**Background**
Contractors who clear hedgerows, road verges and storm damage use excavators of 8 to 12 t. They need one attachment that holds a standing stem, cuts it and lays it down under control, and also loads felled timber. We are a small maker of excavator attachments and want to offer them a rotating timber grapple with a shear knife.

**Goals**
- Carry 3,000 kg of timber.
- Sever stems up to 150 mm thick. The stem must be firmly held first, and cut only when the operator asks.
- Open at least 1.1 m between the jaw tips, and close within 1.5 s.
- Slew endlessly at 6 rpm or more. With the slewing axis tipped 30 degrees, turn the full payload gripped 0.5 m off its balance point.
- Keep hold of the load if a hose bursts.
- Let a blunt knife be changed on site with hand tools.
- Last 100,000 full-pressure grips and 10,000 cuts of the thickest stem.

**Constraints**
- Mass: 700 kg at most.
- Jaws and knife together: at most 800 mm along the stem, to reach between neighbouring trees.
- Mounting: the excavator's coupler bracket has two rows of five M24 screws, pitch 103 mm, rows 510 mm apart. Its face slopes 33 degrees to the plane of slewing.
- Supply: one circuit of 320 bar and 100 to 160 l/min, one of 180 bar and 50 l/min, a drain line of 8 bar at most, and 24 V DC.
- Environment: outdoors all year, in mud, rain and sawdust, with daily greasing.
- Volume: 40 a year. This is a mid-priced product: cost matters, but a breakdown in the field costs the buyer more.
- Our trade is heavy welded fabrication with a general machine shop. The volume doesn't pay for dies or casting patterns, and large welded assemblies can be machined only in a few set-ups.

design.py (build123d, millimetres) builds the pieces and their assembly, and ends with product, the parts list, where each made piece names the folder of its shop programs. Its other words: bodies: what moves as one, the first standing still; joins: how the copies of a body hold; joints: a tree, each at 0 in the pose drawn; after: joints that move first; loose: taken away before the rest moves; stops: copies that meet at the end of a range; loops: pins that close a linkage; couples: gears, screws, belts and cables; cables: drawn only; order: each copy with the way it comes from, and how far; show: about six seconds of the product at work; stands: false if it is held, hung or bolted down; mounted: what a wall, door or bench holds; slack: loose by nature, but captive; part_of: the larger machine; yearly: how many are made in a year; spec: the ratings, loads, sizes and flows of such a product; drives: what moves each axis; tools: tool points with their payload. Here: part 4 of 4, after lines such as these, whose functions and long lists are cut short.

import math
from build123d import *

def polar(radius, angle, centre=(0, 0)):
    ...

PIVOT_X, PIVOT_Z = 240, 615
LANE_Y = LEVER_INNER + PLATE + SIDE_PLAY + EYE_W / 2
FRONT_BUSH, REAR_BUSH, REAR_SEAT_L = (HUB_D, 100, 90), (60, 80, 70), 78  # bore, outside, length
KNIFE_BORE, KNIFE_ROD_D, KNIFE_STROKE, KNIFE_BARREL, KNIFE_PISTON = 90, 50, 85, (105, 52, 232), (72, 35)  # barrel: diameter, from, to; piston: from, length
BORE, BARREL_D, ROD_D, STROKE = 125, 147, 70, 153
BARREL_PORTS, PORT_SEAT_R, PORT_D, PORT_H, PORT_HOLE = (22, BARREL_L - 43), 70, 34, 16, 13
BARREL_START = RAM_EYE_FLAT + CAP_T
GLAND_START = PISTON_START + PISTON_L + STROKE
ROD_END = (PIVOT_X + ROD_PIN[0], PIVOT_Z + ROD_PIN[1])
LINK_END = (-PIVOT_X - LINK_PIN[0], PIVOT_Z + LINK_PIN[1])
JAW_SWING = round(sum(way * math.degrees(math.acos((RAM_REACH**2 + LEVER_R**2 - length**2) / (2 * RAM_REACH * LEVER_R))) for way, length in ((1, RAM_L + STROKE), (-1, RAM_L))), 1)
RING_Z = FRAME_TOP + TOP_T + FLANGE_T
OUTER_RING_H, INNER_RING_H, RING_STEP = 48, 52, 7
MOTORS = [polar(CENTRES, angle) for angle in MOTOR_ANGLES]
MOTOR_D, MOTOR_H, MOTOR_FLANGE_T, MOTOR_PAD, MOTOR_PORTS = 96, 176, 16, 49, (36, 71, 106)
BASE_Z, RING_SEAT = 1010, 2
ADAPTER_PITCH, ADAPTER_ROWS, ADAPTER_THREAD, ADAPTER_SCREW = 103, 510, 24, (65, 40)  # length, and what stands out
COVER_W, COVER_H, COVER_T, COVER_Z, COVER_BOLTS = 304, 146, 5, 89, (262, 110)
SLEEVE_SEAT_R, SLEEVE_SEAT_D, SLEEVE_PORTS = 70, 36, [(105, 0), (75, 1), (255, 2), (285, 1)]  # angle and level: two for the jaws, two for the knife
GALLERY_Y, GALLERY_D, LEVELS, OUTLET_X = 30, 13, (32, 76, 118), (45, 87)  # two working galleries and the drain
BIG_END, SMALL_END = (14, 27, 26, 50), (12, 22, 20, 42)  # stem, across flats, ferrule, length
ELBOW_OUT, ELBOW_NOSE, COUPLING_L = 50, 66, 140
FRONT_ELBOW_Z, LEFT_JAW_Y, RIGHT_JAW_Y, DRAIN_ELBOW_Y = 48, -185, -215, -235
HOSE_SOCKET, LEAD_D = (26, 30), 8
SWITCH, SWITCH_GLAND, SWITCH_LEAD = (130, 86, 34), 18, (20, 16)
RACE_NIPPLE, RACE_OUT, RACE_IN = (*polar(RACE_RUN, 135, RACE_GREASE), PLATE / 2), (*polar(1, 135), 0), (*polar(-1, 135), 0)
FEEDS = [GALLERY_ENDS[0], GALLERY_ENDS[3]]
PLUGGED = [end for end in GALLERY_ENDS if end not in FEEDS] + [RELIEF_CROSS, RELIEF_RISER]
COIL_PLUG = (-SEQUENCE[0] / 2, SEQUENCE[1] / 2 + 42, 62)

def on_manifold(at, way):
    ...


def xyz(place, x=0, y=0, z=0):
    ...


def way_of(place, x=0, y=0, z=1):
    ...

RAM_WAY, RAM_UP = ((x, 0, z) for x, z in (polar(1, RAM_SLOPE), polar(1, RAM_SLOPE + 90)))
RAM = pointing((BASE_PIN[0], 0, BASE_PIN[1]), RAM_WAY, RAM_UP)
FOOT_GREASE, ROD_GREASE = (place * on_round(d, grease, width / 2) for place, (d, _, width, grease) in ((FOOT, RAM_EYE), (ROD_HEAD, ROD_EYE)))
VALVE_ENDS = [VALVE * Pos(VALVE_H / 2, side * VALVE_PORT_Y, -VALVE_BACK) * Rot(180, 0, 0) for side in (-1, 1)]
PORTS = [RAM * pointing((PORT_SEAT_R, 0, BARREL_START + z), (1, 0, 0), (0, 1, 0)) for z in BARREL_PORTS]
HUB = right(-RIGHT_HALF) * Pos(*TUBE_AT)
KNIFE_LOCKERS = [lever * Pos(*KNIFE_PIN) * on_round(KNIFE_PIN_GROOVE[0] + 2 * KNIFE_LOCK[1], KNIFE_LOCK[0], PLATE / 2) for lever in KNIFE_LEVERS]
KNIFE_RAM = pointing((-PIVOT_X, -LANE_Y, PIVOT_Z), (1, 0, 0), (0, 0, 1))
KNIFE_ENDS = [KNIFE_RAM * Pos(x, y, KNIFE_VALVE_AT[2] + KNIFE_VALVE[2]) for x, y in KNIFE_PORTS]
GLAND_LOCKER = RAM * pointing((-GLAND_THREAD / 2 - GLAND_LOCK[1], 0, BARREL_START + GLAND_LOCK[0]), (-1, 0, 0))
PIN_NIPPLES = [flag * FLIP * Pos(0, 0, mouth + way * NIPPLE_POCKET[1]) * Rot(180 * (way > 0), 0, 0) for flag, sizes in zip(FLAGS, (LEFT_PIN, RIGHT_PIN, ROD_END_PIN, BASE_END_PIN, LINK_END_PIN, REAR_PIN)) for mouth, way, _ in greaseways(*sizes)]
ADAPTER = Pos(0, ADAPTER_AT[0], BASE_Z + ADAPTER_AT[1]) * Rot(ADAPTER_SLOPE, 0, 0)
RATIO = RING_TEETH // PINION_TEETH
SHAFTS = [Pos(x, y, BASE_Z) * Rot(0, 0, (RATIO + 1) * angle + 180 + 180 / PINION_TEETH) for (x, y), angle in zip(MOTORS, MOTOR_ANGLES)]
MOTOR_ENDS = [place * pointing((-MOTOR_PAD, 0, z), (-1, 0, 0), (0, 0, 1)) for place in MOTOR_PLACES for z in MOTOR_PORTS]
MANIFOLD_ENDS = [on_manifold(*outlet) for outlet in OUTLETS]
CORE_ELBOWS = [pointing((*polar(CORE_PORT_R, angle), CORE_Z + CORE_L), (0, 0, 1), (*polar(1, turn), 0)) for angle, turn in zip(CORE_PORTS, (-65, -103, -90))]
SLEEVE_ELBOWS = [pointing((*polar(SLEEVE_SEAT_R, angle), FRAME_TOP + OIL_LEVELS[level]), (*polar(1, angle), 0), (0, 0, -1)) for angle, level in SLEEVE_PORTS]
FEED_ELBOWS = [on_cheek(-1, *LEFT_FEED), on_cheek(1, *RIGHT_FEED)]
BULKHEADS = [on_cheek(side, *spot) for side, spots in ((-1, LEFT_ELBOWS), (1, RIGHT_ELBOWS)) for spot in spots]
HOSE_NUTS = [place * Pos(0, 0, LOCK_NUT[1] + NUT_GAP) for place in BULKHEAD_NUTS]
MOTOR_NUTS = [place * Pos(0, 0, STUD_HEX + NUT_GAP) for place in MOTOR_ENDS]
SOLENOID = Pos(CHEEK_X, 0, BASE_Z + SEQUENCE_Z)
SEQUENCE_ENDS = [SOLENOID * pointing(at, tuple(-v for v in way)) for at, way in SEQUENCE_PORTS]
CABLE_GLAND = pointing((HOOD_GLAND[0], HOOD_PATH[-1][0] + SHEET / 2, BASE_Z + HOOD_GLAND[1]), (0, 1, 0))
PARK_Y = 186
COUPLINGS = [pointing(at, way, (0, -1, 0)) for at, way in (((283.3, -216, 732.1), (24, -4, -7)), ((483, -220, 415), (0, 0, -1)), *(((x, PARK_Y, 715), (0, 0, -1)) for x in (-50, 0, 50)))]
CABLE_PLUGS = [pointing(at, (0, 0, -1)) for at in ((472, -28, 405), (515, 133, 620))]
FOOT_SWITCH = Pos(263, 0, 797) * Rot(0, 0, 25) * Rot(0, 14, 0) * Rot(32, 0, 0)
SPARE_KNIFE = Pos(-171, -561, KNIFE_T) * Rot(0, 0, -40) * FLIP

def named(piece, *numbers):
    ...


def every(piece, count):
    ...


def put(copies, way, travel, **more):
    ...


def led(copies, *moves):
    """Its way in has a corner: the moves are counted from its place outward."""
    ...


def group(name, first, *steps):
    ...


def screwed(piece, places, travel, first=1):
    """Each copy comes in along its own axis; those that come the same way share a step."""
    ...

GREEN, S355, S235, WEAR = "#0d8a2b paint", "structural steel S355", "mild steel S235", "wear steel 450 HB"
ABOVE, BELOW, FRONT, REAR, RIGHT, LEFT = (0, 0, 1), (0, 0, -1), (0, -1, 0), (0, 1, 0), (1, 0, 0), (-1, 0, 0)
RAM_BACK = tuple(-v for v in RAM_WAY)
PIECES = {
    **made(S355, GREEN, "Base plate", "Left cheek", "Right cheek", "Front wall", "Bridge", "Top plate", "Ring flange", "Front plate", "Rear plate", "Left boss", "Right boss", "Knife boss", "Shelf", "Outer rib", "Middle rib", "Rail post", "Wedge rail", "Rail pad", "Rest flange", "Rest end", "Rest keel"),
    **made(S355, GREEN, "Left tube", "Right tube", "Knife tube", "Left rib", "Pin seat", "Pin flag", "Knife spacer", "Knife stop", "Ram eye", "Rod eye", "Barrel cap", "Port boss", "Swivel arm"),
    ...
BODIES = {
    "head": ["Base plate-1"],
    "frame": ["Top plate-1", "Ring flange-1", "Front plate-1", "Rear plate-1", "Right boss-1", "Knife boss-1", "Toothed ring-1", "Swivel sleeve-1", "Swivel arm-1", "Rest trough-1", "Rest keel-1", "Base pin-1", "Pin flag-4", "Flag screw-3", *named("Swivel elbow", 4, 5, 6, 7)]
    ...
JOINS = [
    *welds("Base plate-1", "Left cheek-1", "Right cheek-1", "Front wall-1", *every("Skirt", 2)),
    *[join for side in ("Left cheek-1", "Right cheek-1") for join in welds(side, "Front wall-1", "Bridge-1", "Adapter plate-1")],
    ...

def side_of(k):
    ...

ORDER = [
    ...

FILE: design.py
    # The rams
    group("gland", "Gland-1", put("Rod seal-1", RAM_WAY, 50), put("Wiper-1", RAM_WAY, 30), put("Back-up ring-1", RAM_BACK, 40), put("Gland O-ring-1", RAM_BACK, 40)),
    group("rod", "Rod-1", put("Rod eye-1", RAM_WAY, 40), put("Eye bush-5", REAR, 70), put("Eye bush-6", FRONT, 70), put("Grease nipple-7", way_of(ROD_GREASE), 30), put("@gland", RAM_BACK, 280), put("Piston-1", RAM_BACK, 70), put("Piston set screw-1", RAM_UP, 50), put("Wear ring-1", RAM_BACK, 70), put("Piston seal-1", RAM_BACK, 60)),
    group(
        "ram", "Barrel-1", put(every("Port boss", 2), RAM_UP, 30), put("Barrel cap-1", RAM_BACK, 30), put("Ram eye-1", RAM_BACK, 40), put("Eye bush-3", REAR, 70), put("Eye bush-4", FRONT, 70), put("Grease extension-1", way_of(FOOT_GREASE), 30),
        put("@rod", RAM_WAY, 300), put("Gland set screw-1", way_of(GLAND_LOCKER), 20), put("Lock valve-1", RAM_UP, 30), put(every("Banjo bolt", 2), RAM_UP, 70), put(every("Big hose end", 2), RAM_BACK, 40),
    ),
    group(
        "knife drive", ["Knife barrel-1", "Knife rod-1"], put(named("Small hose end", 14, 15), RIGHT, 40), put("Knife pin-1", FRONT, 100), put("Knife lever-1", FRONT, 40), put("Knife lever-2", REAR, 40),
        put(every("Lever set screw", 2), way_of(KNIFE_LOCKERS[0]), 40),
    ),
    # Valves, swivel and motors
    group("manifold", "Manifold-1", *screwed("Gallery plug", [on_manifold(*port) for port in PLUGGED], 30), put("Relief valve-1", REAR, 60), *screwed("Small hose end", MANIFOLD_ENDS, 30)),
    group("sequence valve", "Solenoid valve-1", *screwed("Big hose end", SEQUENCE_ENDS, 30, 3)),
    group("sleeve", "Swivel sleeve-1", put("Swivel seal-2", BELOW, 60), put("Swivel seal-1", BELOW, 30), put("Swivel seal-3", ABOVE, 60), put("Swivel seal-4", ABOVE, 30)),
    *[group(f"motor {k}", [f"Motor case-{k}", f"Motor shaft-{k}"], put(f"Key-{k}", way_of(place, 1, 0, 0), 30), *screwed("Motor stud", MOTOR_ENDS[3 * k - 3 : 3 * k], 30, 3 * k - 2)) for k, place in enumerate(SHAFTS, 1)],
    *[group(f"pinion {k}", f"Pinion-{k}", put(f"Bearing inner ring-{k}", ABOVE, 40)) for k in range(1, 5)],
    {"put": ["@head"]},
    put(every("Bearing outer ring", 4), BELOW, 40), put("Grease nipple-10", RACE_OUT, 30),
    *[led(f"@motor {k}", (0, 0, 70), (math.copysign(200, x), 0, 0)) for k, (x, y) in enumerate(MOTORS, 1)],
    put([f"@pinion {k}" for k in range(1, 5)], BELOW, 90), put(every("End washer", 4), BELOW, 40), put(every("Pinion screw", 4), BELOW, 50),
    *[led(named("Motor screw", 2 * k - 1, 2 * k), (0, 0, 205), (math.copysign(200, x), 0, 0)) for k, (x, y) in enumerate(MOTORS, 1)],  # last, once the needle bearing has centred the motor in its pilot
    put("Swivel core-1", BELOW, 60), put(every("Core screw", 4), BELOW, 140), put("@sleeve", BELOW, 130), put("Swivel retainer-1", BELOW, 30), put(every("Retainer screw", 2), BELOW, 40),
    *[led(f"Swivel elbow-{k}", (0, 0, 90), (0, 450, 0)) for k in (3, 2, 1)],
    put("@manifold", REAR, 220), put(every("Manifold screw", 2), BELOW, 60), *screwed("Feed adaptor", [on_manifold(*port) for port in FEEDS], 110),
    *screwed("Swivel elbow", SLEEVE_ELBOWS + FEED_ELBOWS, 30, 4),
    *[led(named("Small hose nut", *range(first, first + 6)), (inward, 0, 0), (0, 0, 140), (0, 450, 0)) for first, inward in ((1, -60), (7, 60))],
    led("@sequence valve", (-5, 0, 0), (0, 450, 0)), put(every("Valve screw", 2), RIGHT, 220),
    *screwed("Bulkhead elbow", BULKHEADS, 55),
    *[led(f"{piece}-{k}", [70 * v for v in way_of(place)], (0, 0, COVER_Z - FRONT_ELBOW_Z), (0, -200, 0)) for k, place in enumerate(HOSE_NUTS, 1) for piece in ("Bulkhead nut", "Hose nut")],
    # Slewing ring and frame
    put(["Inner ring-1", "Toothed ring-1"], BELOW, 180), put(every("Inner ring screw", 12), BELOW, 120),
    put("@frame", BELOW, 150), put(every("Outer ring screw", 12), BELOW, 100),
    put("Swivel arm-1", BELOW, 40), put(every("Arm bush", 2), BELOW, 20), put(every("Sleeve screw", 4) + every("Arm screw", 2), BELOW, 40),
    # Jaws
    put("@ram", BELOW, 400), put("@pin 4", REAR, 380), put("Flag screw-3", REAR, 40),
    put("@left jaw", LEFT, 300), led("@knife drive", (0, 0, -300)), put("@pin 1", FRONT, 640), put("Long flag screw-1", FRONT, 60), put("Pin washer-1", REAR, 70), put("Pin nut-1", REAR, 70),
    led("@right jaw", (300, 0, -45)), put("@pin 2", FRONT, 160), put("Flag screw-1", FRONT, 40), put("@pin 6", REAR, 400), put("Flag screw-5", REAR, 40),
    put("@link", BELOW, 300), put("@pin 3", REAR, 400), put("Flag screw-2", REAR, 160), led("@pin 5", (0, -96, 0), (0, 0, -200)), put("Flag screw-4", FRONT, 35),
    *screwed("Grease nipple", PIN_NIPPLES, 40),
    put("@log rest", BELOW, 60), put(every("Rest screw", 8), BELOW, 60),
    *[led(named(piece, *range(first, first + 4)), (0, 0, 35), (0, out, 0)) for piece in ("Rest washer", "Rest nut") for first, out in ((1, -150), (5, 150))],
    put("@holder", FRONT, 340), put("Shaft washer-1", REAR, 320), put("Shaft screw-1", REAR, 350), put("Knife-1", FRONT, 90), put(every("Knife screw", 8), FRONT, 90),
    # Guards and covers
    *[step for k, out in ((1, 250), (2, -250)) for step in (put(f"@guard {k}", side_of(k), 140), led(named("Guard screw", 2 * k - 1, 2 * k), (0, 0, -35), (out, 0, 0)))],
    *[step for k in (1, 2) for step in (put(f"@housing {k}", side_of(k), 220), put(named("Housing screw", *range(4 * k - 3, 4 * k + 1)), side_of(k), 30))],
    put("@hood", REAR, 220), put(named("Hood screw", 1, 2), RIGHT, 30), put(named("Hood screw", 3, 4), LEFT, 30),
    put("Front cover-1", FRONT, 40), put("Foam tape-1", FRONT, 20), put("Nameplate-1", FRONT, 20), put(every("Cover washer", 4), FRONT, 20), put(every("Cover screw", 4), FRONT, 40),
    put(every("Adapter screw", 4), way_of(ADAPTER), 50),
    *[step for k, place in enumerate(COUPLINGS, 1) for step in (group(f"coupling {k}", f"Coupling-{k}", put(f"Dust cap-{k}", way_of(place), 60)), put(f"@coupling {k}", RIGHT, 350) if k < 3 else led(f"@coupling {k}", (0, 0, 142), (650, 0, 0)))],
    put(["Supply plug-1", "Coupling plug-1"], RIGHT, 400), put("Foot switch-1", RIGHT, 400),
    put("Knife-2", ABOVE, 40),
]


def leaving(body, place, length):
    """Where a hose leaves a straight end."""
    return [body, xyz(place, z=length), way_of(place)]


def leaving_elbow(body, place):
    return [body, xyz(place, ELBOW_NOSE, 0, ELBOW_OUT), way_of(place, 1, 0, 0)]


def entering(point):
    return [point[0], point[1], [-v for v in point[2]]]


def via(body, *points):
    return [[body, list(point[:3]), list(point[3:])] for point in points]


def hose(d, finish, *through):
    return {"d": d, "finish": finish, "through": list(through)}


def parked(k):
    return leaving(f"coupling {k + 1}", COUPLINGS[k], HOSE_SOCKET[1] - 1)


def motor_lines():
    """Each motor has two working lines and a drain. The outer outlets serve the rear motors."""
    for k, (x, y) in enumerate(MOTORS):
        side, rear = (1 if x > 0 else -1), y > 0
        for n, z in enumerate(LEVELS):
            outlet = on_manifold((side * OUTLET_X[rear], 0, z), (0, 1, 0))
            bend = [] if rear else via("head", (side * 70, 35, BASE_Z + MOTOR_PORTS[n], side * 0.25, -1, 0))
            yield hose(16, "black rubber", leaving("head", outlet, SMALL_END[3]), *bend, entering(leaving("head", MOTOR_NUTS[3 * k + n], SMALL_END[3])))


def plugged(k):
    return leaving(f"plug {k}", CABLE_PLUGS[k - 1], HOSE_SOCKET[1] - 1)


def lead_coil(turns=4, radius=66):
    """The spare length of the lead lies coiled under the foot switch."""
    for k in range(2, 4 * turns + 1):
        turn = FOOT_SWITCH * Pos(SWITCH[0] / 2, -12, -2 - 2 * k) * Rot(0, 0, 270 + 90 * k)
        yield (*xyz(turn, radius + 24 * (k % 2)), *way_of(turn, 0, 1, 0))


GUARD_YELLOW = "#f2c40c plastic"
SERVICE_LOOP = [(105, 150, BASE_Z + 330, -0.6, 0.8, 0.1), (30, 195, BASE_Z + 330, -1, 0.3, 0), (-50, 225, BASE_Z + 285, 0, 0.3, -1), (40, 245, BASE_Z + 238, 1, 0, -0.1)]  # slack, so that the hood can be lifted off
# Supplies, all from the excavator:
#   Jaws, 320 bar, 100 to 160 l/min: front hoses, bulkhead elbows, swivel, lock valve, ram. The right hose grips, through the sequence valve; the left one opens.
#   Knife, from the same hoses: with the foot switch down, the sequence valve feeds its ram only once the grip has reached 200 bar. Opening draws it back.
#   The closing flow is regulated at the valve's inlet, so the valve senses the grip and not the pump. The knife's ram has a regulator of its own.
#   Slew, 180 bar, 50 l/min: rear hoses, manifold with its relief, two lines to each of the four motors.
#   Drain, 8 bar at most: a line from each motor to the manifold, then the black hose.
#   24 V DC, 1 A, fused 3 A: supply plug, coiled lead, coupling plug with the foot switch in the plus core, gland, solenoid coil with its diode. Each lead has two cores.
#   No brake, encoder or sensor. The excavator's lock lever shuts off both circuits; the lock valves keep the grip and hold the knife.
CABLES = [
    hose(26, GUARD_YELLOW, leaving_elbow("head", BULKHEADS[0]), *via("head", (-300, -185, 1205, -1, 0, 0), (-371, -185, 1110, 0, 0, -1), (-290, -188, 945, 0.65, 0, -0.75)), *via("frame", (-205, -192, 835, 0.8, 0, -0.55), (0, -192, 795, 1, 0, -0.05), (190, -192, 768, 1, 0, -0.25)), parked(0)),
    hose(22, "black rubber", leaving_elbow("head", BULKHEADS[1]), *via("head", (-298, -235, 1200, -1, 0.1, 0), (-400, -130, 1150, -0.2, 1, -0.5), (-400, 60, 1055, 0, 1, -0.6), (-360, 175, 920, 0.4, 0.3, -1)), *via("frame", (-250, PARK_Y, 830, 1, 0, -0.15), (-140, PARK_Y, 825, 1, 0, 0), (-50, PARK_Y, 735, 0, 0, -1)), parked(2)),
    hose(24, GUARD_YELLOW, leaving_elbow("head", FEED_ELBOWS[0]), *via("head", (-315, 228, 1200, -1, 0, 0), (-440, 180, 1120, -0.5, -0.5, -0.7), (-480, 70, 940, 0.1, -0.5, -1), (-400, -70, 780, 0.7, -0.5, -0.4)), *via("frame", (-240, -192, 715, 1, -0.15, 0), (0, -197, 735, 1, 0, 0), (260, -191, 718, 1, 0.03, 0), (427, -198, 738, 1, -0.3, -0.1), (503, -221, 655, 0, 0, -1)), parked(1)),
    hose(26, GUARD_YELLOW, leaving_elbow("head", BULKHEADS[2]), *via("head", (310, -170, 1215, 1, 0.5, 0.05), (428, -90, 1185, 1, 0.45, -0.5), (532, -40, 1106, 0.8, 0.45, -0.8), (677, 75, 883, 0.1, 0.3, -1), (580, 125, 710, -1, 0.1, -0.3)), *via("frame", (400, 160, 735, -1, 0.15, 0.4), (140, PARK_Y, 822, -1, 0, 0), (50, PARK_Y, 735, 0, 0, -1)), parked(4)),
    hose(24, GUARD_YELLOW, leaving_elbow("head", FEED_ELBOWS[1]), *via("head", (295, 265, 1235, 1, 0.6, -0.1), (365, 370, 1075, 0.2, 0.45, -1), (390, 405, 860, 0.3, -0.2, -1), (478, 265, 712, 0.1, -1, -0.2)), *via("frame", (395, 190, 752, -1, 0, 0.5), (110, PARK_Y, 850, -1, 0, 0), (0, PARK_Y, 740, 0, 0, -1)), parked(3)),
    hose(21, "black rubber", leaving("head", HOSE_NUTS[2], BIG_END[3]), *via("head", (20, -200, BASE_Z + 82, -0.8, 0.3, 0.6), (-40, -110, BASE_Z + 175, 0, 0.9, 0.4)), entering(leaving("head", SEQUENCE_ENDS[0], BIG_END[3]))),
    hose(21, "black rubber", leaving_elbow("head", CORE_ELBOWS[0]), *via("head", (95, -157, BASE_Z + 106, 0.5, -0.25, 0.95)), entering(leaving("head", SEQUENCE_ENDS[1], BIG_END[3]))),
    hose(21, "black rubber", leaving_elbow("head", CORE_ELBOWS[2]), *via("head", (62, -192, BASE_Z + 138, 0.6, 0, 0.8)), entering(leaving("head", SEQUENCE_ENDS[2], BIG_END[3]))),
    hose(21, "black rubber", leaving_elbow("head", CORE_ELBOWS[1]), *via("head", (-32, -121, BASE_Z + 51, -0.1, -1, -0.05)), entering(leaving("head", HOSE_NUTS[0], BIG_END[3]))),
    hose(16, "black rubber", leaving("head", MANIFOLD_ENDS[-1], SMALL_END[3]), *via("head", (-20, -60, BASE_Z + 110, -0.1, -1, -0.1), (-35, -180, BASE_Z + 78, -0.3, -0.9, -0.3)), entering(leaving("head", HOSE_NUTS[1], BIG_END[3]))),
    *motor_lines(),
    hose(21, GREEN, leaving_elbow("frame", SLEEVE_ELBOWS[1]), *via("frame", (-55, 150, 770, -1, 0.15, 0), (-190, 160, 845, -1, 0, 0.55), (-285, 163, 888, -1, 0, 0.2), (-372, 73, 897, 0, -1, 0)), *via("barrel", (-282, -17, 868, 1, 0, -0.25)), entering(leaving("barrel", VALVE_ENDS[1], BIG_END[3]))),
    hose(21, GREEN, leaving_elbow("frame", SLEEVE_ELBOWS[0]), *via("frame", (-105, 122, 760, -1, 0.1, 0.1), (-265, 185, 803, -1, 0.15, 0.15), (-350, 103, 840, 0, -1, 0.3)), *via("barrel", (-265, 17, 861, 1, 0, -0.1)), entering(leaving("barrel", VALVE_ENDS[0], BIG_END[3]))),
    hose(16, GREEN, leaving_elbow("frame", SLEEVE_ELBOWS[3]), *via("frame", (58, -118, 765, 0.05, 0, -1)), *via("knife barrel", (-25, -118, 685, -1, 0, -0.05)), entering(leaving("knife barrel", KNIFE_ENDS[0], SMALL_END[3]))),
    hose(16, GREEN, leaving_elbow("frame", SLEEVE_ELBOWS[2]), *via("frame", (8, -143, 815, 0.65, -0.3, -0.7), (50, -153, 750, 0, 0, -1)), *via("knife barrel", (-25, -152, 685, -1, 0, -0.05)), entering(leaving("knife barrel", KNIFE_ENDS[1], SMALL_END[3]))),
    hose(LEAD_D, "black rubber", ["head", xyz(SOLENOID, *COIL_PLUG), ABOVE], *via("head", *SERVICE_LOOP), leaving("head", CABLE_GLAND, -40), leaving("head", CABLE_GLAND, 30), *via("head", (230, 400, 1170, 1, 0.1, -0.6), (372, 420, 860, 0.3, -0.2, -1)), *via("frame", (478, 230, 735, 0.3, -1, -0.2), (515, 133, 670, 0, 0, -1)), plugged(2)),
    hose(LEAD_D, "black rubber", ["switch", xyz(FOOT_SWITCH, HOSE_SOCKET[1] - 1 - SWITCH_GLAND, *SWITCH_LEAD), way_of(FOOT_SWITCH, -1, 0, 0)], *via("frame", (268, 10, 885, 1, 0.2, 0.1), (340, 30, 872, 1, 0.5, -0.5), (385, 95, 812, 0.8, 0.5, -0.5), (470, 120, 770, 1, 0.2, -0.3), (515, 133, 680, 0, 0, -1)), plugged(2)),
    hose(LEAD_D, "black rubber", entering(plugged(2)), *via("frame", (515, 133, 680, 0, 0, 1), (455, 112, 752, -1, -0.2, 0.3), *lead_coil(), (450, -25, 685, 0.6, -0.1, -1), (472, -28, 560, 0, 0, -1)), plugged(1)),
]

GRIP = 130  # the ram's travel when both jaws clamp a 150 mm stem against the log rest
HELD_STEM = polar(335, -48, (PIVOT_X, PIVOT_Z))  # the middle of a 150 mm stem in the right jaw's throat

product = {
    "name": "Rotating timber grapple with shear knife",
    "yearly": 40,
    "part_of": "excavator",
    "stands": False,
    "mounted": ["Adapter plate-1"],
    "pieces": PIECES,
    "bodies": BODIES,
    "joins": JOINS,

    "joints": [
        {"name": "slew", "type": "hinge", "on": "head", "moves": "frame", "at": [0, 0, RING_Z + RING_STEP + OUTER_RING_H / 2], "axis": ABOVE},
        {"name": "right jaw", "type": "hinge", "on": "frame", "moves": "right jaw", "at": [PIVOT_X, 0, PIVOT_Z], "axis": REAR, "range": [0, JAW_SWING]},
        {"name": "knife", "type": "hinge", "on": "right jaw", "moves": "knife", "at": xyz(HUB, z=-FRONT_BUSH[2] / 2), "axis": REAR},
        {"name": "left jaw", "type": "hinge", "on": "frame", "moves": "left jaw", "at": [-PIVOT_X, 0, PIVOT_Z], "axis": FRONT},
        {"name": "link", "type": "hinge", "on": "right jaw", "moves": "link", "at": [ROD_END[0], LANE_Y, ROD_END[1]], "axis": REAR},
        {"name": "ram swing", "type": "hinge", "on": "frame", "moves": "barrel", "at": xyz(RAM), "axis": REAR},
        {"name": "ram", "type": "slide", "on": "barrel", "moves": "rod", "at": xyz(RAM, z=GLAND_START), "axis": RAM_WAY, "range": [0, STROKE]},
        {"name": "knife ram swing", "type": "hinge", "on": "left jaw", "moves": "knife barrel", "at": xyz(KNIFE_RAM), "axis": REAR},
        {"name": "knife ram", "type": "slide", "on": "knife barrel", "moves": "knife rod", "at": xyz(KNIFE_RAM, z=KNIFE_BARREL[2]), "axis": RIGHT, "range": [0, KNIFE_STROKE], "after": {"ram": GRIP}},
        *[{"name": f"pinion {k}", "type": "hinge", "on": "head", "moves": f"pinion {k}", "at": [x, y, BASE_Z], "axis": ABOVE} for k, (x, y) in enumerate(MOTORS, 1)],
        *[{"name": name, "type": "hinge", "on": "frame", "moves": name, "at": xyz(place), "axis": way_of(place), "slack": True} for kind, places, first in (("coupling", COUPLINGS[1:], 2), ("plug", CABLE_PLUGS, 1)) for name, place in ((f"{kind} {k}", place) for k, place in enumerate(places, first))],
        {"name": "switch", "type": "hinge", "on": "frame", "moves": "switch", "at": xyz(FOOT_SWITCH, -SWITCH_GLAND, *SWITCH_LEAD), "axis": way_of(FOOT_SWITCH, 1, 0, 0), "slack": True},
        {"name": "coupling 1", "type": "slide", "on": "frame", "moves": "coupling 1", "at": xyz(COUPLINGS[0]), "axis": ABOVE, "range": [0, 60], "loose": True},
        {"name": "spare knife", "type": "slide", "on": "head", "moves": "spare knife", "at": xyz(SPARE_KNIFE), "axis": ABOVE, "range": [0, 100], "loose": True},
    ],
    "loops": [
        {"between": ["rod", "right jaw"], "at": [ROD_END[0], 0, ROD_END[1]], "axis": REAR},
        {"between": ["link", "left jaw"], "at": [LINK_END[0], LANE_Y, LINK_END[1]], "axis": REAR},
        {"between": ["knife rod", "knife"], "at": [PIVOT_X, -LANE_Y, PIVOT_Z], "axis": REAR},
    ],
    "stops": [
        {"joint": "ram", "at": 0, "between": ["Piston-1", "Barrel cap-1"]},
        {"joint": "ram", "at": STROKE, "between": ["Piston-1", "Gland-1"]},
        *[{"joint": "knife ram", "at": at, "between": ["Knife rod-1", "Knife barrel-1"]} for at in (0, KNIFE_STROKE)],
    ],
    "couples": [{"follows": f"pinion {k}", "drive": "slew", "ratio": -RATIO, "between": [f"Pinion-{k}", "Toothed ring-1"]} for k in range(1, 5)],
    "drives": [
        {"joint": "slew", "by": ["Motor case-1", "Motor shaft-1"], "rated": 7500, "peak": 15000, "speed": 48},  # four motors of 650 Nm through 6:1, at 50 l/min
        {"joint": "ram", "by": ["Barrel-1", "Piston-1"], "rated": 270000, "peak": 393000, "speed": 150},  # 320 bar on the ring and on the full piston, at 110 l/min
        {"joint": "knife ram", "by": ["Knife barrel-1", "Knife rod-1"], "rated": 141000, "peak": 204000, "speed": 130},  # 320 bar likewise, at 50 l/min
    ],
    "tools": [{"on": "Right tine-1", "at": [round(HELD_STEM[0]), 0, round(HELD_STEM[1])], "payload_kg": 3000}],
    "cables": CABLES,
    "order": ORDER,
    "show": [
        {"move": {"ram": GRIP, "knife ram": 0}, "seconds": 1.2},
        {"move": {"ram": GRIP, "knife ram": KNIFE_STROKE}, "seconds": 0.8},
        {"move": {"ram": GRIP, "knife ram": 0}, "seconds": 0.6},
        {"move": {"ram": GRIP, "knife ram": 0, "slew": 45}, "seconds": 1.2},
        {"move": {"ram": GRIP, "knife ram": 0, "slew": 0}, "seconds": 1.2},
        {"move": {"ram": 0, "knife ram": 0}, "seconds": 1.2},
    ],
    "spec": {
        "grams": 700000,
        "volts": 24,
        "work": [
            {"drive": "ram", "by": "fluid", "out": "right jaw", "travel": 100, "newtons": 22.5e6, "rated": 393000},
            {"drive": "knife ram", "by": "fluid", "out": "knife", "travel": 36, "newtons": 22.5e6, "rated": 204000},
        ],
        "loads": [{"in": "Barrel-1", "bar": 320}],
        "mates": [["Adapter plate-1", f"M{ADAPTER_THREAD}"]],
        "flows": [
            *[{"of": "oil", "bar": 320, "in": xyz(CORE_ELBOWS[level], z=-4), "out": xyz(side, z=-4), "bore": 10} for side, (_, level) in zip(SLEEVE_ELBOWS, SLEEVE_PORTS)],
            {"of": "oil", "bar": 320, "in": xyz(PORTS[0], z=-2), "out": xyz(RAM, BORE / 2 - 6, 0, BARREL_START + BARREL_PORTS[0]), "open": {"ram": GRIP}, "bore": 10},
        ],
    },
}
